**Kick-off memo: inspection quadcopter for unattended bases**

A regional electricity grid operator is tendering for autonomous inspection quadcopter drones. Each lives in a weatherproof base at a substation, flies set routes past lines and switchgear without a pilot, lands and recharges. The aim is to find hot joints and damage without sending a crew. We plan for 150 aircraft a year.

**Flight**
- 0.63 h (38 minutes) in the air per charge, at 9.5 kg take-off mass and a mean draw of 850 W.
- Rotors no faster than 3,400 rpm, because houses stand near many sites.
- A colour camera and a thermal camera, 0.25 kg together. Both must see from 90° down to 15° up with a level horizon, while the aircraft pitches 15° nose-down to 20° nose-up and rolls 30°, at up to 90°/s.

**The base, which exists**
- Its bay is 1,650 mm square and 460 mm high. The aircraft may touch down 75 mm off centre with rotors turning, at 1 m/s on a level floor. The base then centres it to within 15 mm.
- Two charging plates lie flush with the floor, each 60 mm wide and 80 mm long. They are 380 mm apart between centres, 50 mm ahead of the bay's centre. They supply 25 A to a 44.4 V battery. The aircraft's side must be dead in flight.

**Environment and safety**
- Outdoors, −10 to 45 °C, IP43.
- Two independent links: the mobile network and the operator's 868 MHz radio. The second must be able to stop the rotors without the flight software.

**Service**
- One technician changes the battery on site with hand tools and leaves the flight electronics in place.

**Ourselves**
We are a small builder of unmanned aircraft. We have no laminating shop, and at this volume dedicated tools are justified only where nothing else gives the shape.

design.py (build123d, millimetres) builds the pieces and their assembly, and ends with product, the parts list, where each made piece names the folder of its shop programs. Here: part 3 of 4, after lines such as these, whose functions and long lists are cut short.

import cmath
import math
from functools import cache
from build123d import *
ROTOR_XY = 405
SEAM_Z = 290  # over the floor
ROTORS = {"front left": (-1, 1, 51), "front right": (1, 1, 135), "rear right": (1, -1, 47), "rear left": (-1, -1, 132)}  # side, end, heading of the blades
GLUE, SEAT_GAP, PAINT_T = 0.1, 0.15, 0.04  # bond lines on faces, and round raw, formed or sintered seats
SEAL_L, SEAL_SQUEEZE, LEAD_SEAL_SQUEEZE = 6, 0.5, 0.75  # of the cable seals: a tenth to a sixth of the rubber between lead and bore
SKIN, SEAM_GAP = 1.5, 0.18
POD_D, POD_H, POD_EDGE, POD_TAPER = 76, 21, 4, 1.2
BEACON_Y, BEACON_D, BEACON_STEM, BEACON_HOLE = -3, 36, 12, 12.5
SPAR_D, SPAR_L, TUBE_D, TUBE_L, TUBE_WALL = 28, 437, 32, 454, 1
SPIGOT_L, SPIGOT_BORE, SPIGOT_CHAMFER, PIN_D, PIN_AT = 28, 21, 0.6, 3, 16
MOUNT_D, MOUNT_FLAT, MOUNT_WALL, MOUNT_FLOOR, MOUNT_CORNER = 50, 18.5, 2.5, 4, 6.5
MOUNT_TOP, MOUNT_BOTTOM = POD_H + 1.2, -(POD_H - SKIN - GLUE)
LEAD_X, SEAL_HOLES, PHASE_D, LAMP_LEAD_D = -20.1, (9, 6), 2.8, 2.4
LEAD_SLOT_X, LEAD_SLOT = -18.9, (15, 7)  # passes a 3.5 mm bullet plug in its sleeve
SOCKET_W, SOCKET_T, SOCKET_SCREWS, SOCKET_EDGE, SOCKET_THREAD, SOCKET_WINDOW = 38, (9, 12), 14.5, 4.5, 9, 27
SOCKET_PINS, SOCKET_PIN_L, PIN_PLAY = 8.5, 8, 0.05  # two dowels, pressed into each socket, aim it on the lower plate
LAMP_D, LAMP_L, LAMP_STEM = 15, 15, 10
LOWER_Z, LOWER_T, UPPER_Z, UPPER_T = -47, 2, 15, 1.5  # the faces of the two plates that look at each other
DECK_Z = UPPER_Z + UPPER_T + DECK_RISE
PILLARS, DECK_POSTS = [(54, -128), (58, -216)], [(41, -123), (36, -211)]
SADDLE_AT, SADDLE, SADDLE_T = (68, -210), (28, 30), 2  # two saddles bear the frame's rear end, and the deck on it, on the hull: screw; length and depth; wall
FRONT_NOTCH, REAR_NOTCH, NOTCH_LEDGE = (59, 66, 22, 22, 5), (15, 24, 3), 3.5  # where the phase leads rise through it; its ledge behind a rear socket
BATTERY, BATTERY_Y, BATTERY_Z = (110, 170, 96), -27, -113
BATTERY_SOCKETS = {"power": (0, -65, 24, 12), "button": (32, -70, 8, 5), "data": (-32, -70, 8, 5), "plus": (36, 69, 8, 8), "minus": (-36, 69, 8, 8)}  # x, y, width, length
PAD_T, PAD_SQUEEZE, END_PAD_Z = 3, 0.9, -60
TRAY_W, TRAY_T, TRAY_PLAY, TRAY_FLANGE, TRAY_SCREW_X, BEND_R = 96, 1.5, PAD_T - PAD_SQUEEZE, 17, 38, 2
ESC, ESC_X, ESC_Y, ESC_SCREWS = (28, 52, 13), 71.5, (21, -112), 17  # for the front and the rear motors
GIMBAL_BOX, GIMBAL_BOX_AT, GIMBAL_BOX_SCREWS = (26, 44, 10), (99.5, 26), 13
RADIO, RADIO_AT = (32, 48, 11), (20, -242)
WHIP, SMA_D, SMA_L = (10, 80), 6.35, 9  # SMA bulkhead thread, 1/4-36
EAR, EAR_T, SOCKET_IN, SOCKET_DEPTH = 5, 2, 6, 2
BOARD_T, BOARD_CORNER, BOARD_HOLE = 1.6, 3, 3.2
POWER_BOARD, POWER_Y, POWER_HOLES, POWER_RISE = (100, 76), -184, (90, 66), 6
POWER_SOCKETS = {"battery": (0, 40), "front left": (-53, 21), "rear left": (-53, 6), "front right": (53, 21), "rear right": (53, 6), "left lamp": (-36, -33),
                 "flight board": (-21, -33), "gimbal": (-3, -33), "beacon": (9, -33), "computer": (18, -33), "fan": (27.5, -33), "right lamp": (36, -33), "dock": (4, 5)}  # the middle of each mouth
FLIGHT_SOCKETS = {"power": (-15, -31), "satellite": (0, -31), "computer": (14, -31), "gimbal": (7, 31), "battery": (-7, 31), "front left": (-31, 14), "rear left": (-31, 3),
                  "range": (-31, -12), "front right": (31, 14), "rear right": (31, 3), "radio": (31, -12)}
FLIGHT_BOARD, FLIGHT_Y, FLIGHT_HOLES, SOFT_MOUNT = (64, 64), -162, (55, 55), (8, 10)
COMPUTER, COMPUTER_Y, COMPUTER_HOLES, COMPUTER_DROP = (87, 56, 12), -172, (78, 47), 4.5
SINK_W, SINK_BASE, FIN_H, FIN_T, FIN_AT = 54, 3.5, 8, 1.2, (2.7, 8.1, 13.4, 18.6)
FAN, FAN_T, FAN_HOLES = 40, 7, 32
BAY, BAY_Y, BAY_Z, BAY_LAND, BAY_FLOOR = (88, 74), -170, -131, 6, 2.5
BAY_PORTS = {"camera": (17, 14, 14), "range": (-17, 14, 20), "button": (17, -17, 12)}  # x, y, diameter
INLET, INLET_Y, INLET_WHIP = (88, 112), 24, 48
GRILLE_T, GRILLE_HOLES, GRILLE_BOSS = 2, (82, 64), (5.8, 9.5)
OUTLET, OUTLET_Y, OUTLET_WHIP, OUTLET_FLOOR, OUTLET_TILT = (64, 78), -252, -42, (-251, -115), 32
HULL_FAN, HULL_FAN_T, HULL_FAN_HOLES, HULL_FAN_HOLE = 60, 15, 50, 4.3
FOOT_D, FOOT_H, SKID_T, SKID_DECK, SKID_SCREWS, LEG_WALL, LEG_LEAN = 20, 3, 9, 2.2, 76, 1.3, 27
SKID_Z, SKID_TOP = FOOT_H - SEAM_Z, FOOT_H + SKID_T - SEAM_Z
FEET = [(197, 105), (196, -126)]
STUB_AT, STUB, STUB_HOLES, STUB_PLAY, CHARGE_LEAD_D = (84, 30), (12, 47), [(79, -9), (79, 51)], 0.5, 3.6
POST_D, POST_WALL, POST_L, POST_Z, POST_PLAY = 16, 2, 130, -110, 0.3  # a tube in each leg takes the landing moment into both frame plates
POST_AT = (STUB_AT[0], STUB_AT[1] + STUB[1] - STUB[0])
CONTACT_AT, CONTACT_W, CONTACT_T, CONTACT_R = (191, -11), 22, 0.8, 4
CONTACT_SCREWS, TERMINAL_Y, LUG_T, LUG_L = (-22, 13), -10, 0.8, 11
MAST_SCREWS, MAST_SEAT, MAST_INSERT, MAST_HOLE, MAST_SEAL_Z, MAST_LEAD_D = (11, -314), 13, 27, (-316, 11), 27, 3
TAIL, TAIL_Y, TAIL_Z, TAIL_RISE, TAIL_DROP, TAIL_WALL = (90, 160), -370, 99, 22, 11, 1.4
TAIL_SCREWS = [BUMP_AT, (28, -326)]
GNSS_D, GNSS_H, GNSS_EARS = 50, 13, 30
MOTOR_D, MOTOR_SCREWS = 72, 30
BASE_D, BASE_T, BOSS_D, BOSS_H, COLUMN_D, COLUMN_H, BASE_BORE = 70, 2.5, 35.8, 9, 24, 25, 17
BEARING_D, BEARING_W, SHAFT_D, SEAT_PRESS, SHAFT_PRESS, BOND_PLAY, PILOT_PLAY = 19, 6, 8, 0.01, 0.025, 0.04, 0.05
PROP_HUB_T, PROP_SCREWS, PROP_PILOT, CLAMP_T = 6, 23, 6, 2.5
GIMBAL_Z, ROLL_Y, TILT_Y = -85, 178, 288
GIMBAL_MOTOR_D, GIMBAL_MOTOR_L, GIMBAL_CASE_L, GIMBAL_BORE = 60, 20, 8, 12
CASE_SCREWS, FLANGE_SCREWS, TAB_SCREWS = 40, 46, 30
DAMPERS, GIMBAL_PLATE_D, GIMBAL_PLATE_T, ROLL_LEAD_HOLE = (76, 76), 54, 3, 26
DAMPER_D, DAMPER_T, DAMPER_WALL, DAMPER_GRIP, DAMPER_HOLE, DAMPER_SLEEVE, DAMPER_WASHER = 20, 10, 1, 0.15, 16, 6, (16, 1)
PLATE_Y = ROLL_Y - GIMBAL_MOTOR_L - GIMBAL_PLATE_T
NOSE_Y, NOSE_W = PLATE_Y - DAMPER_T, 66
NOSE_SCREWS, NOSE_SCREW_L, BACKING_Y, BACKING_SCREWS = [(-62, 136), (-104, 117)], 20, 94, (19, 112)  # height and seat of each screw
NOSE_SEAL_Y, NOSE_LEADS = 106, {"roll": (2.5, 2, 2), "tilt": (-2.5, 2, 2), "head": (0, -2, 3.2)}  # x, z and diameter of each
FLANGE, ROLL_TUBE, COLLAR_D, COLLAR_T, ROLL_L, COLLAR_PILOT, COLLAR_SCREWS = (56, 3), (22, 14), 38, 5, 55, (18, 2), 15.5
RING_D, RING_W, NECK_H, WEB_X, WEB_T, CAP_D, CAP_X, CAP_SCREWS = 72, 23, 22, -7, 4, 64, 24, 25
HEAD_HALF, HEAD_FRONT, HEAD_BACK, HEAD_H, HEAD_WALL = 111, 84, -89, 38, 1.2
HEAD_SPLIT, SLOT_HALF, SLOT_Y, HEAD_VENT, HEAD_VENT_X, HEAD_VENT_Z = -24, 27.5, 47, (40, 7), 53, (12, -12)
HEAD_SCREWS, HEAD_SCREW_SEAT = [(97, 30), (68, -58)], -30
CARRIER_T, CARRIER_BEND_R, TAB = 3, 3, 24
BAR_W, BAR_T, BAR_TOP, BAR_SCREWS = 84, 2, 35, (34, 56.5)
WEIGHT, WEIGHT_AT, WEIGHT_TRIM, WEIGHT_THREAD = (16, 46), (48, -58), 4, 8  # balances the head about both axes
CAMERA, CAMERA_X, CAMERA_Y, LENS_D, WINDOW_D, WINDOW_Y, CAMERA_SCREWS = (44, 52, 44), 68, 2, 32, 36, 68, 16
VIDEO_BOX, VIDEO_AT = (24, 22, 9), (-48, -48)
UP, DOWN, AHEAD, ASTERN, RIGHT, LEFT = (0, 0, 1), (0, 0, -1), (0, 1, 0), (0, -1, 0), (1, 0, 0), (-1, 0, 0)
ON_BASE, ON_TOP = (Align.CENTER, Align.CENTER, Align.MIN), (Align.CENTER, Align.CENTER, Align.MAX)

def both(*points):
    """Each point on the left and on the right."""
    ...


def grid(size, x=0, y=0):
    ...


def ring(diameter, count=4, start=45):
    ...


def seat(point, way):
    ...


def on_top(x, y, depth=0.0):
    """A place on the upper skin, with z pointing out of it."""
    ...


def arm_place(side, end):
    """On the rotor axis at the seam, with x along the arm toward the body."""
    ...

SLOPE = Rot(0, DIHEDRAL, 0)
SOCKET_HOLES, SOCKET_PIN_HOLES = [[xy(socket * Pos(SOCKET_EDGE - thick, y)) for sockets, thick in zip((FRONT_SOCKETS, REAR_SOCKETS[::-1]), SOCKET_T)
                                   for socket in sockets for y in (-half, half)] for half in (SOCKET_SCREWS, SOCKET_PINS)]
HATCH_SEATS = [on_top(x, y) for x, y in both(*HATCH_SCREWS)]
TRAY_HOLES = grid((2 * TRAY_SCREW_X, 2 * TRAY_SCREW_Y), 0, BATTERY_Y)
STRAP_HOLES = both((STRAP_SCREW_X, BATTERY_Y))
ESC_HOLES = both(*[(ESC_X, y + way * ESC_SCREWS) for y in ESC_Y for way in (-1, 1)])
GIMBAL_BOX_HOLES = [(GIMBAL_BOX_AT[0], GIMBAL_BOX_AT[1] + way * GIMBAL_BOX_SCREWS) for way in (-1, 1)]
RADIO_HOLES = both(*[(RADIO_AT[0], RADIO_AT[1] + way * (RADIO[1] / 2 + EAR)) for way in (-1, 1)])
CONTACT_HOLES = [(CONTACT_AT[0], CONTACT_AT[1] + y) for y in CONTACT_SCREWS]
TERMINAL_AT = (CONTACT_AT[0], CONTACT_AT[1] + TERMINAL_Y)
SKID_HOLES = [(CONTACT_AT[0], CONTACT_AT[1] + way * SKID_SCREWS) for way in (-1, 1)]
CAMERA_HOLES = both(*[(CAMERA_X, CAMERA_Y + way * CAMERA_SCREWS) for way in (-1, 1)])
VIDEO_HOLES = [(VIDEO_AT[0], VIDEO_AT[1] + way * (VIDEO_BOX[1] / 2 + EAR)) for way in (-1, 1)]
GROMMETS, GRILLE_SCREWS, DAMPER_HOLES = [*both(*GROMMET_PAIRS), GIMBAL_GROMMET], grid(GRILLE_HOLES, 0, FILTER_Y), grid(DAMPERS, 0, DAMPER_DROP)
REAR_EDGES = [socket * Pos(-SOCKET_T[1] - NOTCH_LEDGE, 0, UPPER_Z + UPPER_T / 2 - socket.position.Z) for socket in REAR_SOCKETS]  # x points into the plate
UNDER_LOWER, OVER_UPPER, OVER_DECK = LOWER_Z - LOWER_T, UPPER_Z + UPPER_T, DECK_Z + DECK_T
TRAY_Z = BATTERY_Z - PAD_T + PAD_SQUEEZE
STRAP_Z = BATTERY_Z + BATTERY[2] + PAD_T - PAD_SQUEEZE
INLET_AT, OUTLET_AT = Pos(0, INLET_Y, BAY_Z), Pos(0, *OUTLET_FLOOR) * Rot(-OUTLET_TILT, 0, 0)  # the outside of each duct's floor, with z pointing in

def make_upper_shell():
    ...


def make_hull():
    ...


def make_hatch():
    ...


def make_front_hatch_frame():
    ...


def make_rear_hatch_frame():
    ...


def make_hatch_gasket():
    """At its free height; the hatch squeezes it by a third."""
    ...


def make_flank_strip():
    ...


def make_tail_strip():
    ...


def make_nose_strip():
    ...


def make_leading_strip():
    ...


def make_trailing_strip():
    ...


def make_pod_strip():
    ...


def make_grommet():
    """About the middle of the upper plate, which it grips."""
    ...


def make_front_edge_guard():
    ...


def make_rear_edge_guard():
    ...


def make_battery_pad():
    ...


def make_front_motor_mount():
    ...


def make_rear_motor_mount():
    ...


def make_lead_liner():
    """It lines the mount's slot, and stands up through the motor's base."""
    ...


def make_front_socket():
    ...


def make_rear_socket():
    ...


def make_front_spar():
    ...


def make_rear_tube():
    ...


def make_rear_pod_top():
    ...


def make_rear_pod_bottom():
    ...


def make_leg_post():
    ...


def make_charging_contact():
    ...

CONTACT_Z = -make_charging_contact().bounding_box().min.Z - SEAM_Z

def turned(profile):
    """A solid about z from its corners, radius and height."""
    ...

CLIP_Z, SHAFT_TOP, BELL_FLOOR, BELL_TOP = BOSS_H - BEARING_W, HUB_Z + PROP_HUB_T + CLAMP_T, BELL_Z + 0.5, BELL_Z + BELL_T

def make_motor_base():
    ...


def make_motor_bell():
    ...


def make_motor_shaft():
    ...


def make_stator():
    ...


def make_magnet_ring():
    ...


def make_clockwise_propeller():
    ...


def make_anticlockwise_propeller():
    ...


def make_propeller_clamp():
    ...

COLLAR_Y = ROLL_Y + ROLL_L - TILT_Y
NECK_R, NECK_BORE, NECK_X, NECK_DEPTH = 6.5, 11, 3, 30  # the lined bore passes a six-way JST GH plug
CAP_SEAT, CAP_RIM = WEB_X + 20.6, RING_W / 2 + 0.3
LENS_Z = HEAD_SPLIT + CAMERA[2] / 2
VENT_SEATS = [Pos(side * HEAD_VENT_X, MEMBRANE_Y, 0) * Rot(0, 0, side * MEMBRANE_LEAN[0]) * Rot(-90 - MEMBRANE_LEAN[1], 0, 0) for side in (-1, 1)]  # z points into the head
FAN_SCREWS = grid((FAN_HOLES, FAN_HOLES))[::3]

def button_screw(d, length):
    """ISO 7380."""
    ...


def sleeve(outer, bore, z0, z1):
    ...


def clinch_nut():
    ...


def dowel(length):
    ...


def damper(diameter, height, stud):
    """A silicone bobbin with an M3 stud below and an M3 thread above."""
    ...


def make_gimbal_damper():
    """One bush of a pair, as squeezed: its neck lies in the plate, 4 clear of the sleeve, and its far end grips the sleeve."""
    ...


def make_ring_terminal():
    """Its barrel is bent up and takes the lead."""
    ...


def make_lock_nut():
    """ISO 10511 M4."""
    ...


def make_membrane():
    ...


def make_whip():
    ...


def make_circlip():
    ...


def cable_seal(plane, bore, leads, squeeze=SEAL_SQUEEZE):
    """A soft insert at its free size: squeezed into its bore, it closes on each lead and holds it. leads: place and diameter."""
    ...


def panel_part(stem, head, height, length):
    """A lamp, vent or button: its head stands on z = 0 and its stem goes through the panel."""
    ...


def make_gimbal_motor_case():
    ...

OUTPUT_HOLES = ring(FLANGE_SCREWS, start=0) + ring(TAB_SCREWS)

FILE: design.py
def make_gimbal_motor_output():
    r, bore, gap = GIMBAL_MOTOR_D / 2, GIMBAL_BORE / 2, GIMBAL_CASE_L + 0.4
    with BuildPart() as part:
        add(turned([(bore, 1), (bore + 1.97, 1), (bore + 1.97, GIMBAL_CASE_L), (bore + 4, GIMBAL_CASE_L), (bore + 4, gap), (r, gap),
                    (r, GIMBAL_MOTOR_L - 1), (r - 1, GIMBAL_MOTOR_L), (bore, GIMBAL_MOTOR_L)]))
        with Locations(*[(x, y, GIMBAL_MOTOR_L) for x, y in OUTPUT_HOLES]):
            Cylinder(1.5, 6, align=ON_TOP, mode=Mode.SUBTRACT)
    return part.part


@cache
def camera(lens):
    with BuildPart() as part:
        Box(*CAMERA, align=ON_BASE)
        chamfer(part.edges().filter_by(Axis.Y), 3)
        with Locations(seat((0, CAMERA[1] / 2, CAMERA[2] / 2), AHEAD)):
            Cylinder(lens / 2, WINDOW_Y - CAMERA_Y - CAMERA[1] / 2 - 3, align=ON_BASE)
        with Locations(*[(0, way * CAMERA_SCREWS) for way in (-1, 1)]):
            Cylinder(1.5, 6, align=ON_BASE, mode=Mode.SUBTRACT)
    return part.part


# ---------------------------------------------------------------- places

BODY = Pos(0, 0, SEAM_Z)
HEAD = BODY * Pos(0, TILT_Y, GIMBAL_Z)
ARMS = [BODY * arm_place(side, end) for side, end, _ in ROTORS.values()]
MOTORS = [arm * Pos(0, 0, MOUNT_TOP) for arm in ARMS]
BLADES = [BODY * Pos(side * ROTOR_XY, end * ROTOR_XY, MOUNT_TOP) * Rot(0, 0, heading) for side, end, heading in ROTORS.values()]
BELLS = [blade * Rot(0, 0, -45 if side * end > 0 else -135) for blade, (side, end, _) in zip(BLADES, ROTORS.values())]
TUBES = [arm * SLOPE if k > 1 else arm for k, arm in enumerate(ARMS)]
LEAD_SEALS = [tube * Pos(MOUNT_FLAT + 2 + SEAL_L / 2, 0) * Rot(0, 0, 90 - 90 * side) * Pos(-SEAL_L / 2, 0) for tube, (side, _, _) in zip(TUBES, ROTORS.values())]
COMPUTER_AT = BODY * Pos(0, COMPUTER_Y, DECK_Z - COMPUTER_DROP) * Rot(180, 0, 0)
SINK_AT = COMPUTER_AT * Pos(0, 0, COMPUTER[2])
BEACON_AT = BODY * on_top(0, BEACON_Y)
TILT_MOTOR = HEAD * Plane((WEB_X, 0, 0), x_dir=AHEAD, z_dir=LEFT).location
FLIP = Rot(180, 0, 0)
WHIPS = [BODY * INLET_AT * Pos(0, INLET_WHIP), BODY * OUTLET_AT * Pos(0, OUTLET_WHIP)]  # a wavelength apart, clear of all metal


def at(points, z, way=UP, base=BODY):
    return [base * Pos(x, y, z) * (FLIP if way == DOWN else Location()) for x, y in points]


def on_roll_axis(y):
    return BODY * Plane((0, y, GIMBAL_Z), x_dir=RIGHT, z_dir=AHEAD).location


def port(name):
    return [(BAY_PORTS[name][0], BAY_Y + BAY_PORTS[name][1])]


AT = {
    "Spar pin": [tube * Pos(MOUNT_FLAT + run, 0, -SPAR_D / 2) for tube in TUBES[:2] for run in (PIN_AT, SPAR_L - PIN_AT)],
    "Tube pin": [tube * Pos(MOUNT_FLAT + run, 0, -TUBE_D / 2) for tube in TUBES[2:] for run in (PIN_AT, TUBE_L - PIN_AT)],
    "Front lead seal": LEAD_SEALS[:2],
    "Rear lead seal": LEAD_SEALS[2:],
    "Navigation lamp": [tube * Pos(-POD_D / 2 - 1, 0) * Rot(0, -90, 0) for tube in TUBES[2:]],
    "Socket screw, thread lock": at(SOCKET_HOLES, UNDER_LOWER, DOWN) + at(SOCKET_HOLES, OVER_UPPER),
    "Socket pin": at(SOCKET_PIN_HOLES, UNDER_LOWER + SOCKET_PIN_L, DOWN),
    "Saddle insert": at(both(SADDLE_AT), UNDER_LOWER),
    "Saddle screw": at(both(SADDLE_AT), LOWER_Z),
    "Grommet": at(GROMMETS, UPPER_Z + UPPER_T / 2),
    "Front edge guard": [BODY * Pos(side * FRONT_NOTCH[0], FRONT_NOTCH[1], UPPER_Z + UPPER_T / 2) * Rot(0, 90 - 90 * side, 0) for side in (-1, 1)],
    "Rear edge guard": [BODY * edge * Pos(-REAR_NOTCH[0] / 2, 0) for edge in REAR_EDGES],
    "Lead liner": [motor * Pos(LEAD_SLOT_X, 0) for motor in MOTORS],
    "Pillar": at(both(*PILLARS), LOWER_Z),
    "Pillar screw": at(both(*PILLARS), UNDER_LOWER, DOWN) + at(both(*PILLARS), OVER_UPPER),
    "Lower plate nut": at(STRAP_HOLES, UNDER_LOWER, DOWN),
    "Upper plate nut": at(ESC_HOLES + GIMBAL_BOX_HOLES, UPPER_Z, DOWN),
    "Tray nut": at(TRAY_HOLES, UNDER_LOWER - TRAY_T, DOWN),
    "Tray screw": at(TRAY_HOLES, LOWER_Z),
    "Strap screw": at(STRAP_HOLES, LOWER_Z + TRAY_T),
    "Battery pad": at([(0, BATTERY_Y + y) for y in (-75, 0, 75)], TRAY_Z) + at([(0, BATTERY_Y)], STRAP_Z - PAD_T) + [
        BODY * Pos(0, BATTERY_Y + way * (BATTERY[1] / 2 + TRAY_PLAY), END_PAD_Z) * Rot(90 * way, 0, 0) for way in (-1, 1)],
    "Speed controller": at(both(*[(ESC_X, y) for y in ESC_Y]), OVER_UPPER),
    "Speed controller screw": at(ESC_HOLES, OVER_UPPER + EAR_T),
    "Gimbal controller screw": at(GIMBAL_BOX_HOLES, OVER_UPPER + EAR_T),
    "Power board standoff": at(grid(POWER_HOLES, 0, POWER_Y), UNDER_LOWER),
    "Power board screw": at(grid(POWER_HOLES, 0, POWER_Y), LOWER_Z + POWER_RISE + BOARD_T),
    "Deck standoff": at(both(*DECK_POSTS), UPPER_Z),
    "Deck screw": at(both(*DECK_POSTS), OVER_DECK),
    "Deck nut": at(RADIO_HOLES + grid(FLIGHT_HOLES, 0, FLIGHT_Y), DECK_Z, DOWN),
    "Radio screw": at(RADIO_HOLES, OVER_DECK + EAR_T),
    "Soft mount": at(grid(FLIGHT_HOLES, 0, FLIGHT_Y), OVER_DECK),
    "Flight board screw": at(grid(FLIGHT_HOLES, 0, FLIGHT_Y), OVER_DECK + SOFT_MOUNT[1] + BOARD_T),
    "Computer standoff": at(grid(COMPUTER_HOLES, 0, COMPUTER_Y), OVER_DECK, DOWN),
    "Computer screw": at(grid(COMPUTER_HOLES), SINK_BASE, base=SINK_AT),
    "Fan screw": at(FAN_SCREWS, SINK_BASE + FIN_H + FAN_T, base=SINK_AT),
    "Panel nut": at(port("button"), BAY_Z + BAY_FLOOR) + [BEACON_AT * Pos(0, 0, -SKIN) * FLIP],
    "Antenna nut": [whip * Pos(0, 0, BAY_FLOOR) for whip in WHIPS],
    "Hull fan screw": at(grid((HULL_FAN_HOLES, HULL_FAN_HOLES)), 0, DOWN, BODY * OUTLET_AT),
    "Hull fan nut": at(grid((HULL_FAN_HOLES, HULL_FAN_HOLES)), BAY_FLOOR + HULL_FAN_T, UP, BODY * OUTLET_AT),
    "Grille screw": at(GRILLE_SCREWS, -GRILLE_T, DOWN, BODY * INLET_AT),
    "Leg insert": at(both(*STUB_HOLES), UNDER_LOWER),
    "Leg post": at(both(POST_AT), POST_Z),
    "Leg seal": at(both(POST_AT), POST_Z + POST_L - SEAL_L),
    "Leg screw": at(both(*STUB_HOLES), LOWER_Z),
    "Skid screw": at(both(*SKID_HOLES), SKID_TOP - SKID_DECK, DOWN),
    "Foot": at(both(*FEET), SKID_Z),
    "Charging contact": at(both(CONTACT_AT), CONTACT_Z),
    "Contact insert": at(both(*CONTACT_HOLES), CONTACT_Z, DOWN),
    "Contact screw": at(both(*CONTACT_HOLES), CONTACT_Z - CONTACT_T, DOWN),
    "Terminal screw": at(both(TERMINAL_AT), CONTACT_Z - CONTACT_T, DOWN),
    "Terminal nut": at(both(TERMINAL_AT), CONTACT_Z + LUG_T),
    "Hatch insert": [BODY * place * Pos(0, 0, -SKIN - GLUE - 0.2) for place in HATCH_SEATS],
    "Hatch screw": [BODY * place * Pos(0, 0, PAINT_T) for place in HATCH_SEATS],
    "Mast insert": at(both(MAST_SCREWS), MAST_INSERT, DOWN),
    "Mast screw": at(both(MAST_SCREWS), MAST_SEAT, DOWN),
    "Tail screw": at(both(*TAIL_SCREWS), TAIL_Z - 3, DOWN),
    "Receiver screw": at(both((GNSS_EARS, TAIL_Y)), TAIL_Z + EAR_T),
    "Bearing": [motor * Pos(0, 0, z) for motor in MOTORS for z in (CLIP_Z, COLUMN_H - BEARING_W)],
    "Motor screw, thread lock": [place for motor in MOTORS for place in at(ring(MOTOR_SCREWS), -MOUNT_FLOOR, DOWN, motor)],

    "Propeller screw, thread lock": [place for blade in BLADES for place in at(ring(PROP_SCREWS), SHAFT_TOP, UP, blade)],
    "Backing insert": at(both(BACKING_SCREWS), UNDER_LOWER),
    "Backing screw": at(both(BACKING_SCREWS), LOWER_Z),
    "Nose insert": [BODY * seat((0, y - NOSE_SCREW_L + 8, z), AHEAD) for z, y in NOSE_SCREWS],
    "Nose screw": [BODY * seat((0, y, z), AHEAD) for z, y in NOSE_SCREWS],
    "Damper insert": at(DAMPER_HOLES, 0, UP, on_roll_axis(NOSE_Y)),
    "Gimbal damper": at(DAMPER_HOLES, 0, DOWN, on_roll_axis(PLATE_Y)) + at(DAMPER_HOLES, GIMBAL_PLATE_T, UP, on_roll_axis(PLATE_Y)),
    "Damper sleeve": at(DAMPER_HOLES, 0, UP, on_roll_axis(NOSE_Y)),
    "Damper washer": at(DAMPER_HOLES, GIMBAL_PLATE_T + DAMPER_T, UP, on_roll_axis(PLATE_Y)),
    "Damper screw": at(DAMPER_HOLES, GIMBAL_PLATE_T + DAMPER_T + DAMPER_WASHER[1], UP, on_roll_axis(PLATE_Y)),
    "Roll motor screw": at(ring(CASE_SCREWS, start=0), 0, DOWN, on_roll_axis(PLATE_Y)),
    "Flange screw": at(ring(FLANGE_SCREWS, start=270)[:3], FLANGE[1], UP, on_roll_axis(ROLL_Y)),
    "Plug cover screw": at([(-FLANGE_SCREWS / 2, 0)], FLANGE[1] + 8, UP, on_roll_axis(ROLL_Y)),
    "Collar screw": at(both((COLLAR_SCREWS, 0)), ROLL_L + COLLAR_T, UP, on_roll_axis(ROLL_Y)),
    "Tilt motor screw": at(ring(CASE_SCREWS), -WEB_T, DOWN, TILT_MOTOR),
    "Tilt cap screw": at(ring(2 * CAP_SCREWS, 2, 90), CAP_SEAT, UP, HEAD * Plane.YZ.location),
    "Carrier screw, thread lock": at(ring(TAB_SCREWS), GIMBAL_MOTOR_L + CARRIER_T, UP, TILT_MOTOR),
    "Cable bush": at([(0, 0)], GIMBAL_MOTOR_L + CARRIER_T, UP, TILT_MOTOR),
    "Neck liner": [HEAD * seat((NECK_X, COLLAR_Y + COLLAR_PILOT[1] + 0.5, 0), ASTERN)],
    "Carrier nut": at(VIDEO_HOLES + both(BAR_SCREWS), HEAD_SPLIT - CARRIER_T, DOWN, HEAD),
    "Cross bar screw": at(both(BAR_SCREWS), HEAD_SPLIT + BAR_T, UP, HEAD),
    "Weight screw, thread lock": at([WEIGHT_AT], HEAD_SPLIT - CARRIER_T, DOWN, HEAD),
    "Video board screw": at(VIDEO_HOLES, HEAD_SPLIT + EAR_T, UP, HEAD),
    "Camera screw, thread lock": at(CAMERA_HOLES, HEAD_SPLIT - CARRIER_T, DOWN, HEAD),
    "Head screw": at(both(*HEAD_SCREWS), HEAD_SCREW_SEAT, DOWN, HEAD),
    "Vent membrane": [HEAD * place for place in VENT_SEATS],
    "Window": [HEAD * seat((x, WINDOW_Y, LENS_Z), AHEAD) for x in (-CAMERA_X, CAMERA_X)],
}


def each(name, *numbers):
    """The names of a piece's copies: those numbered, or all."""
    return [f"{name}-{n}" for n in numbers or range(1, len(AT[name]) + 1)]


def put(*copies, way=UP, travel=200):
    return {"put": list(copies), "from": [round(v, 5) for v in way], "travel": travel}


def drive_in(name, *numbers, travel=30):
    """Steps that bring in screws, nuts and inserts, each along its own axis."""
    ways = {}
    for copy in each(name, *numbers):
        axis = Plane(AT[name][int(copy.rpartition("-")[2]) - 1]).z_dir * (-1 if "standoff" in name else 1)
        ways.setdefault(tuple(round(v, 5) + 0.0 for v in axis), []).append(copy)
    return [put(*copies, way=way, travel=travel) for way, copies in ways.items()]


def joined(copies, host, how):
    return [[copy, host, how] for copy in copies]


def tapped(points, z0, z1, d=3, pitch=0.5, male=False):
    return [{"male": male, "d": d, "pitch": pitch, "from": [x, y, z0], "to": [x, y, z1]} for x, y in points]


def made(folder, material, finish):
    return {"folder": folder, "material": material, "finish": finish}


def bought(name, finish, material, grams, **more):
    return {"bought": name, "finish": finish, "material": material, "grams": grams, **more}


# ---------------------------------------------------------------- cables

BEND = 3.5  # radius, in diameters
PHASE, PAIR, SINGLE = ["black rubber"], ["red rubber", "black rubber"], ["grey rubber"]
PLUG_Z = LOWER_Z + POWER_RISE + BOARD_T
ESC_Z, BOX_Z, RADIO_Z = OVER_UPPER + ESC[2] / 2, OVER_UPPER + GIMBAL_BOX[2] / 2, OVER_DECK + RADIO[2] / 2
BATTERY_BACK, BATTERY_TOP = BATTERY_Y - BATTERY[1] / 2, BATTERY_Z + BATTERY[2]
COMPUTER_Z, COMPUTER_SIDE, COMPUTER_HALF = DECK_Z - COMPUTER_DROP - 6, COMPUTER[0] / 2 - 9 - SOCKET_DEPTH, COMPUTER[1] / 2 - 4 - SOCKET_DEPTH


def out(point, way, run):
    return [Vector(point), Vector(point) + Vector(way) * run]


def into(point, way, run):
    return out(point, way, run)[::-1]


def power(name, height):
    return POWER_SOCKETS[name][0], POWER_Y + POWER_SOCKETS[name][1], PLUG_Z + height


def flight(name):
    return FLIGHT_SOCKETS[name][0], FLIGHT_Y + FLIGHT_SOCKETS[name][1], OVER_DECK + SOFT_MOUNT[1] + BOARD_T + 2


def pack(name, x=0):
    return BATTERY_SOCKETS[name][0] + x, BATTERY_Y + BATTERY_SOCKETS[name][1], BATTERY_TOP - 3


def controller(rear, end, x):
    return ESC_X + x, ESC_Y[rear] + end * (ESC[1] / 2 - SOCKET_DEPTH), ESC_Z


def gimbal_box(end, x):
    return GIMBAL_BOX_AT[0] + x, GIMBAL_BOX_AT[1] + end * (GIMBAL_BOX[1] / 2 - SOCKET_DEPTH), BOX_Z


def computer(end, x):
    return x, COMPUTER_Y + end * COMPUTER_HALF, COMPUTER_Z


def radio(side, end, outer=-1):
    """A socket at one end of the modem (-1) or the backup radio (1)."""
    return side * (RADIO_AT[0] + outer * (RADIO[0] / 2 - SOCKET_IN)), RADIO_AT[1] + end * (RADIO[1] / 2 - SOCKET_DEPTH), RADIO_Z


def off_floor(floor, x, y, z, run):
    """Straight in from a point over a grille's floor."""
    return out((floor * Pos(x, y, z)).position, Plane(floor).z_dir, run)


def in_head(x, y, z):
    return x, TILT_Y + y, GIMBAL_Z + z


def video(side, along):
    return in_head(VIDEO_AT[0] + side * (VIDEO_BOX[0] / 2 - SOCKET_DEPTH), VIDEO_AT[1] + along, HEAD_SPLIT + VIDEO_BOX[2] / 2)


def through_arm(rear, hole, run):
    """From a stator's winding or the lamp, by one of the seal's holes, out of the right arm's socket."""
    arm = arm_place(1, -1 if rear else 1)
    tube, (y, z) = arm * SLOPE if rear else arm, grid(SEAL_HOLES)[hole]
    end = MOUNT_FLAT + (TUBE_L if rear else SPAR_L) + SOCKET_T[rear] + run
    across = (-3, 3, 0, 0)[hole]
    winding = [arm * Pos(LEAD_X, across, MOUNT_TOP + BOSS_H - 3), arm * Pos(LEAD_X, across, z + 1.2 * rear), tube * Pos(8, y, z)]
    lamp = [tube * Pos(7 - POD_D / 2, 2), tube * Pos(-22, y, z)]
    return [place.position for place in (*(winding if hole < 3 else lamp), tube * Pos(end, y, z))]


def through_nose(name, y):
    return NOSE_LEADS[name][0], y, GIMBAL_Z + NOSE_LEADS[name][1]


def carrier_of(point):
    if point.Y < ROLL_Y - GIMBAL_MOTOR_L / 2 or abs(point.X) > HEAD_HALF or point.Z > GIMBAL_Z + HEAD_H:
        return "airframe"
    return "gimbal arm" if abs(point.X) < GIMBAL_MOTOR_L and point.Y < TILT_Y + RING_D / 2 else "camera head"


def lead(d, finishes, corners, sides=(1,)):
    """One cable, or a pair side by side, with a bend at each corner; side -1 is its mirror image."""
    corners = [Vector(corner) for corner in corners]
    ways = [(b - a).normalized() for a, b in zip(corners, corners[1:])]
    across = ways[0].cross(Vector(UP if abs(ways[0].Z) < 0.9 else AHEAD)).normalized()
    apart = (d + 0.1) / 2 * (len(finishes) - 1)
    stations = [(corners[0], ways[0], across)]
    for corner, before, after in zip(corners[1:], ways, ways[1:]):
        turn, radius = math.radians(before.get_angle(after)), BEND * d + apart
        axis, centre = Axis((0, 0, 0), before.cross(after)), corner + (after - before).normalized() * radius / math.cos(turn / 2)
        spoke = corner - before * radius * math.tan(turn / 2) - centre
        for share in (0, 0.5, 1) if turn > 0.8 else (0, 1) if turn > 0.15 else (0.5,):
            angle = math.degrees(turn) * share
            stations.append((centre + spoke.rotate(axis, angle), before.rotate(axis, angle), across.rotate(axis, angle)))
        across = across.rotate(axis, math.degrees(turn))
    stations.append((corners[-1], ways[-1], across))
    return [{"d": d, "finish": finish, "through": [
        [carrier_of(p), [round(v, 2) for v in (side * q.X, q.Y, q.Z + SEAM_Z)], [round(v, 3) for v in (side * way.X, way.Y, way.Z)]]
        for p, way, offset in stations for q in [p + offset * apart * (2 * k - 1)]]} for side in sides for k, finish in enumerate(finishes)]


BOTH = (1, -1)
# Rails: 44.4 V from the battery's protection board and fuse, 24 A in hover and 68 A peak, by 10 AWG leads and an XT90 plug to the power board.
#   Four converters there stand each behind a fuse that breaks 1,500 A, and bear 100 V: the 12 V ones by a surge stopper, the 5 V ones by their chips. They make:
#   12 V 3.5 A for computer, beacon, lamps and hull fan, which take 2 A; the computer gives 5 V to modem, landing camera and its own fan;
#   12 V 5 A for the gimbal controller, whose two motors and two cameras take 3.4 A at peak torque, by a 20 AWG pair and a VH plug;
#   5 V A and 5 V B, 1 A each, for the flight board, which runs on whichever is alive and feeds satellite receiver, range finder and backup radio through 0.5 A limiters.
# Each rotor motor has a 60 A speed controller that is set to hold it to 19 A (1.8 N m, 16.5 A from the pack) and to 3,400 rpm, and reports speed, current and temperature.
#   It stops braking when the bus passes 54 V, and its speed signal steers the gyroscopes' notch filters.
#   A 16 AWG pair with an XT30 plug feeds it, and three 16 AWG phase wires run inside the arm. Where they pass the upper plate or the motor's base, rubber lines the edge.
# The pack's gauge gives the flight board charge, current, cell voltages and temperature by SMBus, and switches the charge port on its command.
# The gimbal controller drives both gimbal motors and reads their encoders, each by one six-core lead; the head's harness runs through both hollow shafts.
#   All three plug into the controller under the hatch, and their GH plugs pass the bores once the slit nose seal is out.
# Stop: the backup radio's motor-cut line shuts the buffer in the four throttle lines, without the flight software; with the rotors still, the power button switches the pack off.
# The sprung charging contacts (25 A, 12 AWG) go to the battery's switched charge port, and are dead in flight.
#   An 18 AWG branch from their plugs feeds 5 V A through a diode: when the pack is off, the dock wakes the flight board, and that opens the port once the pack's temperature allows charging.
#   A pack too flat to answer wakes on the dock's voltage, and precharges itself within the same limits of temperature.
# The hull fan runs whenever the pack is on, also on the dock, and draws filtered air over pack, speed controllers and computer. Both boards are varnished.
# Loops in the leads let the hatch be set aside and the deck be lifted out of it before its lower plugs are pulled; only the pack's own leads cross its way out.
# Plugs and cable ties aren't drawn: a lead ends at its socket's mouth, and a motor's bullet plugs lie in its mount and come out through the slot
CABLES = [cable for cables in [
    # Battery: supply, charging contacts and their wake-up branch, power button and gauge
    *[lead(4.8, [finish], [*out(Vector(power("battery", 5.4)) + (x, 0, 0), AHEAD, 17.5), (x, BATTERY_BACK - 14.5, BATTERY_TOP + 18),
         *into(pack("power", x), UP, 21)]) for finish, x in zip(PAIR, (5.45, -5.45))],
    *[lead(CHARGE_LEAD_D, [finish], [*out((*CONTACT_AT, CONTACT_Z + LUG_T), UP, 22), (176, 58, -259), (154, 77, -215), (89, 67, -130), (*POST_AT, POST_Z + 6), (*POST_AT, 34),
         *into(pack("plus"), UP, 54)], [side]) for finish, side in zip(PAIR, BOTH)],
    *[lead(2.4, [finish], [*out(Vector(pack(name)) + (2.2 * side, -2.2, 0), UP, 17), (45 * side, 20, -3), (45 * side, -116, -3), (30 * side, -140, z),
         *into(Vector(power("dock", 10)) - (3.96 * side, 0, 0), UP, z + 29.4)]) for finish, name, side, z in zip(PAIR, ("plus", "minus"), BOTH, (-20, -17))],
    lead(1.6, SINGLE, [*out((*port("button")[0], BAY_Z + 18), UP, 12), (71, -104, -61), (69, -96, -25), *into(pack("button"), UP, 17)]),
    lead(1.6, SINGLE, [*out(flight("battery"), AHEAD, 14), *into(pack("data"), UP, 40)]),
    # Speed controllers: supply, throttle and telemetry, phases
    lead(2.8, PAIR, [*out(power("front right", 2.6), RIGHT, 13), (99, -77, -3), (99, -36, -1), (88, -18, 22), *into(controller(0, -1, 8), ASTERN, 7)], BOTH),
    lead(2.8, PAIR, [*out(power("rear right", 2.6), RIGHT, 13), (70, -154, 21), *into(controller(1, -1, 0), ASTERN, 9)], BOTH),
    lead(1.6, SINGLE, [*out(flight("front right"), RIGHT, 12), (61, -101, 42), (75, -39, 35), (77, -18, 29), *into(controller(0, -1, 0), ASTERN, 3)], BOTH),
    lead(1.6, SINGLE, [*out(flight("rear right"), RIGHT, 29), *into(controller(1, -1, -9), ASTERN, 9)], BOTH),
    lead(PHASE_D, PHASE, [*through_arm(0, 0, 2), (54, 69, 13), *into(controller(0, 1, -9), AHEAD, 7)], BOTH),
    lead(PHASE_D, PHASE, [*through_arm(0, 1, 2), (64, 61, 17), *into(controller(0, 1, -4), AHEAD, 8)], BOTH),
    lead(PHASE_D, PHASE, [*through_arm(0, 2, 5), (63, 65, 19), *into(controller(0, 1, 1), AHEAD, 8)], BOTH),
    lead(PHASE_D, PHASE, [*through_arm(1, 0, 2), (66, -46, 22), *into(controller(1, 1, 7), AHEAD, 11)], BOTH),
    lead(PHASE_D, PHASE, [*through_arm(1, 1, 2), (61, -51, 21), *into(controller(1, 1, -7), AHEAD, 17)], BOTH),
    lead(PHASE_D, PHASE, [*through_arm(1, 2, 5), (63, -48, 20), *into(controller(1, 1, 0), AHEAD, 12)], BOTH),
    # Low-voltage supplies
    lead(3, SINGLE, [*out(power("flight board", 4.2), UP, 14), (-60, -194, 9), (-58, -193, 22), (-39, -204, 37), *into(flight("power"), ASTERN, 15)]),
    lead(1.6, PAIR, [*out(power("computer", 7), UP, 15), (17, -292, -15), (17, -300, 5), *into(computer(-1, 18), ASTERN, 80)]),
    lead(2, PAIR, [*out(power("gimbal", 10), UP, 14), (58, -196, -6), (90, -148, 10), (102, -95, 21), *into(gimbal_box(-1, 7), ASTERN, 11)]),
    lead(1.2, PAIR, [*out(power("beacon", 6), UP, 8), (49, -189, -6), (64, -185, 28), (48, -100, 42), (40, 26, 42), (-30, 26, 42), (-30, -3, 35),
         *into((on_top(0, BEACON_Y) * Pos(0, 0, -8)).position, DOWN, 12)]),
    lead(1.2, PAIR, [*off_floor(OUTLET_AT, 27, 18, BAY_FLOOR + HULL_FAN_T, 10), (30, -233, -24), *into(power("fan", 6), UP, 10)]),
    lead(LAMP_LEAD_D, SINGLE, [*through_arm(1, 3, 8), (61, -46, 19), (64, -77, 32), (54, -132, 32), (60, -188, 26), (49, -195, -10), *into(power("right lamp", 6), UP, 17)],
         BOTH),
    # Sensors, radios, antennas and computer
    lead(MAST_LEAD_D, SINGLE, [*out(flight("satellite"), ASTERN, 63), (0, -305, 4), (0, MAST_HOLE[0], 13), (0, MAST_HOLE[0], 39),
         *into((0, TAIL_Y + 10, TAIL_Z), DOWN, 12)]),
    lead(2, SINGLE, [*out(flight("radio"), RIGHT, 10), *into(radio(1, 1, 1), AHEAD, 14)]),
    lead(2, SINGLE, [*out(flight("computer"), ASTERN, 10), *into(computer(-1, 2), ASTERN, 9)]),
    lead(2, SINGLE, [*out(flight("gimbal"), AHEAD, 9), (54, -118, 35), (86, -59, 38), *into(gimbal_box(-1, -8), ASTERN, 10)]),
    lead(2, SINGLE, [*out(flight("range"), LEFT, 12), (-59, -187, 19), (-63, -192, -59), *into((*port("range")[0], BAY_Z + BAY_FLOOR + 18), UP, 10)]),
    lead(2.4, SINGLE, [*out((*port("camera")[0], BAY_Z + BAY_FLOOR + 14), UP, 22), (42, -235, -62), (36, -292, -14), (30, -290, 8), *into(computer(-1, 27), ASTERN, 60)]),
    lead(2.4, SINGLE, [*out(radio(-1, 1), AHEAD, 10), *into(computer(-1, -6), ASTERN, 6)]),
    lead(1.2, PAIR, [*out((FAN / 2, COMPUTER_Y - 8, COMPUTER_Z - 6 - SINK_BASE - FIN_H - FAN_T / 2), RIGHT, 25),
         *into((COMPUTER_SIDE, COMPUTER_Y - 8, COMPUTER_Z), RIGHT, 13)]),
    lead(3, SINGLE, [*out(gimbal_box(-1, 0), ASTERN, 34), (95, -114, 22), (92, -163, 18), (74, -235, 7), (41, -302, 5), (8, -304, 1), *into(computer(-1, 10), ASTERN, 50)]),
    lead(2, SINGLE, [*out(radio(-1, -1), ASTERN, 8), *off_floor(OUTLET_AT, 0, OUTLET_WHIP, SMA_L, 12)[::-1]]),
    lead(2, SINGLE, [*out(radio(1, -1), ASTERN, 9), (-15, -262, -45), (-60, -120, -70), (-60, 68, -85), *off_floor(INLET_AT, 0, INLET_WHIP, SMA_L, 14)[::-1]]),
    # Gimbal: roll motor, tilt motor, the head's harness, and the two cameras
    lead(NOSE_LEADS["roll"][2], SINGLE, [*out(gimbal_box(1, 9), AHEAD, 8), (101, 71, 5), (90, 74, -6), (63, 80, -26), (9, 86, -39), through_nose("roll", 87),
         through_nose("roll", 116), *into((10, ROLL_Y - GIMBAL_MOTOR_L, GIMBAL_Z), ASTERN, 1)]),
    lead(NOSE_LEADS["tilt"][2], SINGLE, [*out(gimbal_box(1, 0), AHEAD, 11), (101, 62, 14), (90, 75, 0), (51, 78, -17), (6, 83, -32), through_nose("tilt", 84), through_nose("tilt", 117),
         (1, 196, -83), (3, 219, -81), *into(in_head(WEB_X, -10, 2), RIGHT, 9)]),
    lead(NOSE_LEADS["head"][2], SINGLE, [*out(gimbal_box(1, 4.5), AHEAD, 11), (97, 76, -32), (65, 77, -43), (14, 82, -42), through_nose("head", 82),
         through_nose("head", 121), (0, 207, -86), (2, 234, -86), (4, 285, -85), (-37, 286, -84), (-44, 259, -86), (-69, 251, -87), *into(video(-1, -1), LEFT, 13)]),
    lead(1.6, SINGLE, [*out(video(-1, 4), LEFT, 6), *into(in_head(-CAMERA_X, CAMERA_Y - CAMERA[1] / 2, LENS_Z - 12), ASTERN, 2)]),
    lead(1.6, SINGLE, [*out(video(1, 0), RIGHT, 9), (-39, 265, -75), (-45, 315, -63), (-45, 340, -57), (44, 340, -60), (52, 260, -63),
         *into(in_head(CAMERA_X, CAMERA_Y - CAMERA[1] / 2, LENS_Z), ASTERN, 7)]),
] for cable in cables]


# ---------------------------------------------------------------- order of assembly

def outward(k):
    return tuple(-Plane(TUBES[k - 1]).x_dir)


def inward(k):
    return tuple(Plane(TUBES[k - 1]).x_dir)


def front_arm(k):
    return {"group": f"front arm {k}", "steps": [
        put(f"Front motor mount-{k}"), *drive_in("Lead liner", k), put(f"Front lead seal-{k}", way=inward(k), travel=40), put(f"Front spar-{k}", way=inward(k), travel=40),
        *drive_in("Spar pin", 2 * k - 1, travel=40)]}


def rear_arm(k, side):
    """The root rides loose on the tube, and is bedded on the hull only as the tube goes home on its socket."""
    return {"group": f"rear arm {k}", "steps": [
        put(f"Rear motor mount-{k}"), *drive_in("Lead liner", k + 2), put(f"Rear lead seal-{k}", way=inward(k + 2), travel=40), put(f"Rear tube-{k}", way=inward(k + 2), travel=40),
        *drive_in("Tube pin", 2 * k - 1, travel=40), put(f"Rear pod bottom-{k}", way=DOWN, travel=50), put(f"Rear pod top-{k}", travel=50),
        *drive_in("Navigation lamp", k), put(f"{side} arm root-1", way=inward(k + 2), travel=180)]}


def pinned_socket(end, k):
    first = 2 * k - 1 + 4 * (end == "Rear")
    return [{"group": f"{end.lower()} socket {k}", "steps": [put(f"{end} socket-{k}"), *drive_in("Socket pin", first, first + 1)]}, put(f"@{end.lower()} socket {k}", travel=20)]


def saddle(k, side):
    return [{"group": f"saddle {k}", "steps": [put(f"{side} saddle-1"), *drive_in("Saddle insert", k)]}, put(f"@saddle {k}", way=DOWN, travel=20)]


def motor(k):
    return [
        {"group": f"bell {k}", "steps": [put(f"Motor bell-{k}"), put(f"Motor shaft-{k}", travel=50), put(f"Magnet ring-{k}", way=DOWN, travel=40),
                                        put(f"Wave washer-{k}", way=DOWN, travel=40)]},
        {"group": f"motor {k}", "steps": [
            put(f"Motor base-{k}"), put(f"Bearing outer ring-{2 * k - 1}", f"Bearing inner ring-{2 * k - 1}", way=DOWN, travel=20),
            put(f"Bearing outer ring-{2 * k}", f"Bearing inner ring-{2 * k}", travel=20), put(f"Stator-{k}", travel=40), put(f"@bell {k}", travel=50),
            put(f"Circlip-{k}", way=DOWN, travel=20)]},
        put(f"@motor {k}", travel=60), *drive_in("Motor screw, thread lock", *range(4 * k - 3, 4 * k + 1), travel=60),
        put(f"Pod grille-{k}", way=DOWN, travel=30)]


def leg(k, side):
    return [
        {"group": f"contact {k}", "steps": [put(f"Charging contact-{k}"), put(f"Ring terminal-{k}", travel=20), *drive_in("Terminal screw", k), *drive_in("Terminal nut", k)]},
        {"group": f"leg {k}", "steps": [
            put(f"{side} skid-1"), *drive_in("Contact insert", k, k + 2), put(*each("Foot", k, k + 2), way=DOWN, travel=20), put(f"{side} leg-1", travel=20),
            *drive_in("Skid screw", k, k + 2), *drive_in("Leg insert", k, k + 2), *drive_in("Leg post", k, travel=60), put(f"@contact {k}", way=DOWN, travel=30),
            *drive_in("Contact screw", k, k + 2), *drive_in("Leg seal", k)]},
        put(f"@leg {k}", way=DOWN, travel=170)]


def arm_strips(k):
    ahead = Plane(TUBES[k - 1]).y_dir * (3 - 2 * k)
    return [put(f"Leading strip-{k}", way=ahead, travel=30), put(f"Trailing strip-{k}", way=-ahead, travel=30)]


INTO_OUTLET = Plane(OUTLET_AT).z_dir

# The dowels aim each socket to 0.3 degrees. The spigots' glue gap gives 0.6, so each arm's glue cures unstrained in a jig that holds the motor mounts on their 810 square
# Each bell is balanced with its ring and shaft to G6.3, by epoxy putty inside the ring's skirt
ORDER = [
    {"group": "lower frame", "steps": [
        put("Lower plate-1"), *drive_in("Lower plate nut"), *drive_in("Power board standoff"),
        *[step for end in ("Front", "Rear") for k in (1, 2) for step in pinned_socket(end, k)], *drive_in("Socket screw, thread lock", *range(1, 9)),
        put(*each("Pillar"), travel=70), *drive_in("Pillar screw", 1, 2, 3, 4), *saddle(1, "Left"), *saddle(2, "Right"), *drive_in("Saddle screw", travel=70),
        {"group": "tray", "steps": [put("Battery tray-1"), *drive_in("Tray nut", travel=70), put(*each("Battery pad", 1, 2, 3), travel=80), *drive_in("Battery pad", 5, 6)]},
        put("@tray", way=DOWN, travel=20), *drive_in("Tray screw", travel=70),
        {"group": "backing", "steps": [put("Nose backing-1"), *drive_in("Backing insert"), *drive_in("Nose insert", travel=50)]},
        put("@backing", way=DOWN, travel=70), *drive_in("Backing screw", travel=70),
        put("Power board-1", travel=70), *drive_in("Power board screw", travel=70),
        front_arm(1), put("@front arm 1", way=outward(1), travel=120), front_arm(2), put("@front arm 2", way=outward(2), travel=120), *drive_in("Spar pin", 2, 4, travel=40),
        *arm_strips(1), *arm_strips(2)]},
    {"group": "belly sensors", "steps": [
        put("Sensor bay-1"), put("Landing camera-1", "Range finder-1", travel=40), put("Power button-1", way=DOWN, travel=30), *drive_in("Panel nut", 1)]},
    {"group": "inlet", "steps": [put("Air inlet-1"), put("Radio antenna-1", way=DOWN, travel=20), *drive_in("Antenna nut", 1)]},
    {"group": "outlet", "steps": [put("Air outlet-1"), put("Modem antenna-1", way=-INTO_OUTLET, travel=20), *drive_in("Antenna nut", 2, travel=10)]},
    put("Hull-1"), put("@belly sensors", way=DOWN, travel=50), put("@inlet", way=DOWN, travel=50), put("@outlet", way=DOWN, travel=80),
    put("Hull fan-1", travel=150), *drive_in("Hull fan screw"), *drive_in("Hull fan nut", travel=15), put("Pod strip-1", "Pod strip-2", travel=20), put("@lower frame"),
    *leg(1, "Left"), *leg(2, "Right"), *drive_in("Leg screw", travel=80),
    {"group": "upper frame", "steps": [
        put("Upper plate-1"), *drive_in("Upper plate nut"), *drive_in("Deck standoff"), *drive_in("Grommet", travel=10),
        *[{"put": [f"Front edge guard-{k}"], "path": [[-4 * side, -4, 0], [0, 0, 20]]} for k, side in ((1, -1), (2, 1))],
        *[{"put": [copy], "path": [[round(-4 * v, 3) for v in Plane(edge).x_dir], [0, 0, 20]]} for copy, edge in zip(each("Rear edge guard"), REAR_EDGES)],
        put(*each("Speed controller"), "Gimbal controller-1", travel=20),
        *drive_in("Speed controller screw"), *drive_in("Gimbal controller screw")]},
    put("@upper frame", travel=40), *drive_in("Socket screw, thread lock", *range(9, 17)), *drive_in("Pillar screw", 5, 6, 7, 8),
    rear_arm(1, "Right"), put("@rear arm 1", way=outward(3), travel=200), rear_arm(2, "Left"), put("@rear arm 2", way=outward(4), travel=200), *drive_in("Tube pin", 2, 4, travel=80),
    put("Flank strip-1", "Flank strip-2", "Tail strip-1", "Nose strip-1", travel=40),
    {"group": "tail", "steps": [put("Tail mast-1"), *drive_in("Mast insert"), put("Mast seal-1", way=DOWN, travel=30), put("Satellite receiver-1", travel=20), *drive_in("Receiver screw"),
                               put("Tail cover-1", travel=30), *drive_in("Tail screw", travel=100)]},
    {"group": "ledge", "steps": [put("Front hatch frame-1"), put("Rear hatch frame-1"), *drive_in("Hatch insert")]},
    {"group": "top", "steps": [put("Upper shell-1"), put("@ledge", way=DOWN, travel=70), put("@tail", travel=60), *drive_in("Mast screw")]},
    put("@top", travel=60),
    *[step for k in (1, 2, 3, 4) for step in motor(k)],
    {"group": "nose", "steps": [put("Nose mount-1"), *drive_in("Damper insert")]},
    put("@nose", way=AHEAD, travel=80), *drive_in("Nose screw", travel=60), put("Nose seal-1", way=AHEAD, travel=60),
    {"group": "roll axis", "steps": [
        put("Roll motor case-1", "Roll motor output-1"), put("Gimbal plate-1", way=ASTERN, travel=20), *drive_in("Roll motor screw"),
        *drive_in("Gimbal damper"), *drive_in("Damper sleeve"), put("Roll arm-1", way=AHEAD, travel=20),
        *drive_in("Flange screw", travel=70), put("Plug cover-1", way=LEFT, travel=40), *drive_in("Plug cover screw", travel=70),
        {"group": "ring", "steps": [put("Tilt ring-1"), *drive_in("Neck liner")]}, put("@ring", way=AHEAD, travel=20), *drive_in("Collar screw", travel=110)]},
    put("@roll axis", way=AHEAD, travel=40), *drive_in("Damper washer"), *drive_in("Damper screw"),
    put("Tilt motor case-1", "Tilt motor output-1", way=LEFT, travel=40), *drive_in("Tilt motor screw"), put("Tilt cap-1", way=RIGHT, travel=40), *drive_in("Tilt cap screw"),
    {"group": "carrier", "steps": [put("Camera carrier-1"), *drive_in("Carrier nut"), *drive_in("Cable bush", travel=10), put("Video board-1", travel=60), *drive_in("Video board screw", travel=60),
                                  put("Cross bar-1", travel=70), *drive_in("Cross bar screw", travel=70), put("Balance weight-1", travel=60),
                                  *drive_in("Weight screw, thread lock")]},
    put("@carrier", way=AHEAD, travel=130), *drive_in("Carrier screw, thread lock"), put("Colour camera-1", "Thermal camera-1", travel=80), *drive_in("Camera screw, thread lock"),
    {"group": "head top", "steps": [put("Head top-1"), put("Glass window-1", "Germanium window-1", way=AHEAD, travel=20),
                                   *[{"put": [copy], "path": [[0, 4, 0], [0, 0, -60]]} for copy in each("Vent membrane")]]},
    put("@head top", travel=80), put("Head bottom-1", way=DOWN, travel=40), *drive_in("Head screw"),
    put("Battery-1"), {"group": "strap", "steps": [put("Battery strap-1"), put("Battery pad-4", way=DOWN, travel=40)]}, put("@strap", travel=120), *drive_in("Strap screw", travel=120),
    {"group": "deck", "steps": [
        put("Deck-1"), *drive_in("Deck nut"), *drive_in("Computer standoff"), put("Vision computer-1", way=DOWN, travel=20), put("Heat sink-1", way=DOWN, travel=20),
        *drive_in("Computer screw"), put("Fan-1", way=DOWN, travel=20), *drive_in("Fan screw"), put("Modem-1", "Backup radio-1", travel=20), *drive_in("Radio screw"),
        *drive_in("Soft mount"), put("Flight board-1", travel=20), *drive_in("Flight board screw")]},
    put("@deck", travel=150), *drive_in("Deck screw", travel=60), put("Hatch gasket-1", travel=20),
    {"group": "hatch", "steps": [put("Hatch-1"), put("Beacon base-1", "Beacon dome-1", travel=20), *drive_in("Panel nut", 2)]},
    put("@hatch", travel=40), *drive_in("Hatch screw"), put("Filter mat-1", way=DOWN, travel=20), put("Inlet grille-1", way=DOWN, travel=20), *drive_in("Grille screw"),
    put("Clockwise propeller-1", "Clockwise propeller-2", "Anticlockwise propeller-1", "Anticlockwise propeller-2", travel=30),
    put(*each("Propeller clamp", 1, 2, 3, 4), travel=30), *drive_in("Propeller screw, thread lock"),
]

# "glue" is toughened methacrylate; epoxy in the motors; retaining compound in the bearings' bores, cured under the wave washer's load; elastic polyurethane where plastics
#   lie on the front spars and mounts; the pads', feet's, membranes', edge guards' and gasket's own tape; and silicone sealant, which a knife parts, under legs, mast, nose mount,
#   lamps, beacon, belly sensors and pod grilles, on the lead liners, in the head's lap and round its tab and cross bar
JOINS = [
    ["Upper shell-1", "Hull-1", "glue"], *joined(["Sensor bay-1", "Air inlet-1", "Air outlet-1", "Nose mount-1", "Nose backing-1", "Left saddle-1", "Right saddle-1"], "Hull-1", "glue"),
    ["Tail mast-1", "Upper shell-1", "glue"],
    *joined(["Beacon dome-1", "Hatch-1"], "Beacon base-1", "glue"), ["Panel nut-2", "Hatch-1", "glue"],
    *[[strip, host, "glue"] for strip in ("Flank strip-1", "Flank strip-2", "Tail strip-1", "Nose strip-1") for host in ("Hull-1", "Upper shell-1")],
    *[[f"{strip} strip-{k}", host, "glue"] for strip in ("Leading", "Trailing", "Pod") for k in (1, 2) for host in ("Hull-1", "Upper shell-1")],
    *[[f"{strip} strip-{k}", f"Front spar-{k}", "glue"] for strip in ("Leading", "Trailing") for k in (1, 2)],
    *joined(["Front hatch frame-1", "Rear hatch frame-1"], "Upper shell-1", "glue"), ["Front hatch frame-1", "Rear hatch frame-1", "glue"],
    ["Hatch gasket-1", "Front hatch frame-1", "glue"], *joined(["Left leg-1", "Right leg-1", "Left arm root-1", "Right arm root-1"], "Hull-1", "glue"),
    ["Right arm root-1", "Rear tube-1", "glue"], ["Left arm root-1", "Rear tube-2", "glue"],
    *[[f"{a}-{k}", f"{b}-{k}", "glue"] for k in (1, 2) for a, b in (
        ("Front spar", "Front motor mount"), ("Front spar", "Front socket"), ("Rear tube", "Rear motor mount"), ("Rear tube", "Rear socket"),
        ("Rear pod top", "Rear tube"), ("Rear pod bottom", "Rear tube"), ("Rear pod top", "Rear pod bottom"), ("Rear pod bottom", "Rear motor mount"),
        ("Navigation lamp", "Rear pod bottom"))],
    *[[f"Front motor mount-{k}", host, "glue"] for k in (1, 2) for host in ("Hull-1", "Upper shell-1")],
    *[[f"Pod grille-{k}", host, "glue"] for k, host in enumerate(("Hull-1", "Hull-1", "Rear pod bottom-1", "Rear pod bottom-2"), 1)],
    *[[f"{pin}-{n}", f"{tube}-{(n + 1) // 2}", "glue"] for pin, tube in (("Spar pin", "Front spar"), ("Tube pin", "Rear tube")) for n in (1, 2, 3, 4)],
    *[[f"{end} lead seal-{k}", f"{end} motor mount-{k}", "press"] for end in ("Front", "Rear") for k in (1, 2)],
    *[[f"Lead liner-{k + n}", f"{end} motor mount-{k}", "glue"] for end, n in (("Front", 0), ("Rear", 2)) for k in (1, 2)],
    *[join for end, n in (("Front", 0), ("Rear", 4)) for k in (1, 2) for join in joined(each("Socket pin", n + 2 * k - 1, n + 2 * k), f"{end} socket-{k}", "press")],
    ["Saddle insert-1", "Left saddle-1", "press"], ["Saddle insert-2", "Right saddle-1", "press"],
    *joined(each("Grommet"), "Upper plate-1", "snap"), *joined(each("Front edge guard") + each("Rear edge guard"), "Upper plate-1", "glue"),
    ["Nose seal-1", "Nose backing-1", "press"], ["Mast seal-1", "Tail mast-1", "press"],
    *joined(each("Lower plate nut") + each("Power board standoff"), "Lower plate-1", "press"), *joined(each("Upper plate nut") + each("Deck standoff"), "Upper plate-1", "press"),
    *joined(each("Deck nut") + each("Computer standoff"), "Deck-1", "press"), *joined(each("Tray nut"), "Battery tray-1", "press"), *joined(each("Carrier nut"), "Camera carrier-1", "press"),
    *joined(each("Battery pad", 1, 2, 3, 5, 6), "Battery tray-1", "glue"), ["Battery pad-4", "Battery strap-1", "glue"],
    *joined(["Landing camera-1", "Range finder-1"], "Sensor bay-1", "glue"), *joined(["Glass window-1", "Germanium window-1", *each("Vent membrane")], "Head top-1", "glue"),
    *[join for k, side in ((1, "Left"), (2, "Right")) for join in (
        *joined(each("Leg insert", k, k + 2), f"{side} leg-1", "press"), *joined(each("Contact insert", k, k + 2), f"{side} skid-1", "press"),
        [f"Leg post-{k}", f"{side} leg-1", "glue"], [f"Leg seal-{k}", f"Leg post-{k}", "press"],
        *joined([f"{side} leg-1", *each("Foot", k, k + 2)], f"{side} skid-1", "glue"))],
    *joined(each("Hatch insert", *range(1, 7)), "Front hatch frame-1", "press"), *joined(each("Hatch insert", *range(7, 11)), "Rear hatch frame-1", "press"),
    *joined(each("Mast insert"), "Tail mast-1", "press"), *joined(each("Backing insert") + each("Nose insert"), "Nose backing-1", "press"),
    *joined(each("Gimbal damper"), "Gimbal plate-1", "press"), *[[f"Damper sleeve-{k}", f"Gimbal damper-{k + n}", "press"] for k in (1, 2, 3, 4) for n in (0, 4)],
    *joined(each("Damper insert"), "Nose mount-1", "press"), ["Cable bush-1", "Camera carrier-1", "press"], ["Neck liner-1", "Tilt ring-1", "glue"],
    *[join for k in (1, 2, 3, 4) for join in (
        [f"Stator-{k}", f"Motor base-{k}", "glue"], [f"Magnet ring-{k}", f"Motor bell-{k}", "glue"], [f"Motor shaft-{k}", f"Motor bell-{k}", "press"],
        [f"Circlip-{k}", f"Motor shaft-{k}", "snap"], *joined(each("Bearing outer ring", 2 * k - 1, 2 * k), f"Motor base-{k}", "press"),
        *joined(each("Bearing inner ring", 2 * k - 1, 2 * k), f"Motor shaft-{k}", "glue"))],
]


def rotor_copies(k):
    propeller_copy = f"{'Clockwise' if k % 2 else 'Anticlockwise'} propeller-{(k + 1) // 2}"
    return [*[f"{name}-{k}" for name in ("Motor bell", "Motor shaft", "Magnet ring", "Wave washer", "Circlip", "Propeller clamp")], propeller_copy,
            *each("Bearing inner ring", 2 * k - 1, 2 * k), *each("Propeller screw, thread lock", *range(4 * k - 3, 4 * k + 1))]


if __name__ == "__main__":
    m3x6, m3x8, m4x10, nut, insert3, insert4 = button_screw(3, 6), button_screw(3, 8), button_screw(4, 10), clinch_nut(), sleeve(4, 3, -6, 0), sleeve(5, 4, -8, 0)
    front_mount, rear_mount, front_socket, rear_socket = make_front_motor_mount(), make_rear_motor_mount(), make_front_socket(), make_rear_socket()
    spar, tube, pod_top, pod_bottom, pad, contact = make_front_spar(), make_rear_tube(), make_rear_pod_top(), make_rear_pod_bottom(), make_battery_pad(), make_charging_contact()
    base, bell, shaft, stator, magnets, clip = make_motor_base(), make_motor_bell(), make_motor_shaft(), make_stator(), make_magnet_ring(), make_circlip()

    clockwise, anticlockwise, clamp = make_clockwise_propeller(), make_anticlockwise_propeller(), make_propeller_clamp()
    arm_leads = [(*place, d) for place, d in zip(grid(SEAL_HOLES), (PHASE_D, PHASE_D, PHASE_D, LAMP_LEAD_D))]
    front_seal, rear_seal = [cable_seal(Plane.YZ, SPIGOT_BORE, arm_leads[:count], LEAD_SEAL_SQUEEZE) for count in (3, 4)]
    leg_seal, post, lug = cable_seal(Plane.XY, POST_D - 2 * POST_WALL, [(0, 0, CHARGE_LEAD_D)]), make_leg_post(), make_ring_terminal()
    whip, membrane, pod_strip, lock_nut, socket_pin = make_whip(), make_membrane(), make_pod_strip(), make_lock_nut(), dowel(SOCKET_PIN_L)
    grommet, front_guard, rear_guard, liner = make_grommet(), make_front_edge_guard(), make_rear_edge_guard(), make_lead_liner()
    gimbal_case, gimbal_output, lamp = make_gimbal_motor_case(), make_gimbal_motor_output(), panel_part(LAMP_STEM, LAMP_D, LAMP_L, 8)
    spar_pin, tube_pin, pane = dowel(SPAR_D), dowel(TUBE_D), turned([(0, 0), (WINDOW_D / 2, 0), (WINDOW_D / 2, 2), (0, 2)])
    foot, soft_mount, gimbal_damper = turned([(0, 0), (FOOT_D / 2, 0), (0.42 * FOOT_D, -FOOT_H), (0, -FOOT_H)]), damper(*SOFT_MOUNT, 4), make_gimbal_damper()
    assembly = Compound(children=[
        BODY * make_hull(),  # Hull-1
        BODY * make_upper_shell(),  # Upper shell-1
        BODY * make_flank_strip(),  # Flank strip-1
        BODY * Rot(0, 180, 0) * make_flank_strip(),  # Flank strip-2
        BODY * make_tail_strip(),  # Tail strip-1
        BODY * make_nose_strip(),  # Nose strip-1
        *[BODY * Rot(0, turn, 0) * make_leading_strip() for turn in (180, 0)],  # Leading strip
        *[BODY * Rot(0, turn, 0) * make_trailing_strip() for turn in (180, 0)],  # Trailing strip
        *[p * pod_strip for p in ARMS[:2]],  # Pod strip
        BODY * make_hatch(),  # Hatch-1
        BODY * make_front_hatch_frame(),  # Front hatch frame-1
        BODY * make_rear_hatch_frame(),  # Rear hatch frame-1
        BODY * make_hatch_gasket(),  # Hatch gasket-1
        *[p * insert3 for p in AT["Hatch insert"]],  # Hatch insert
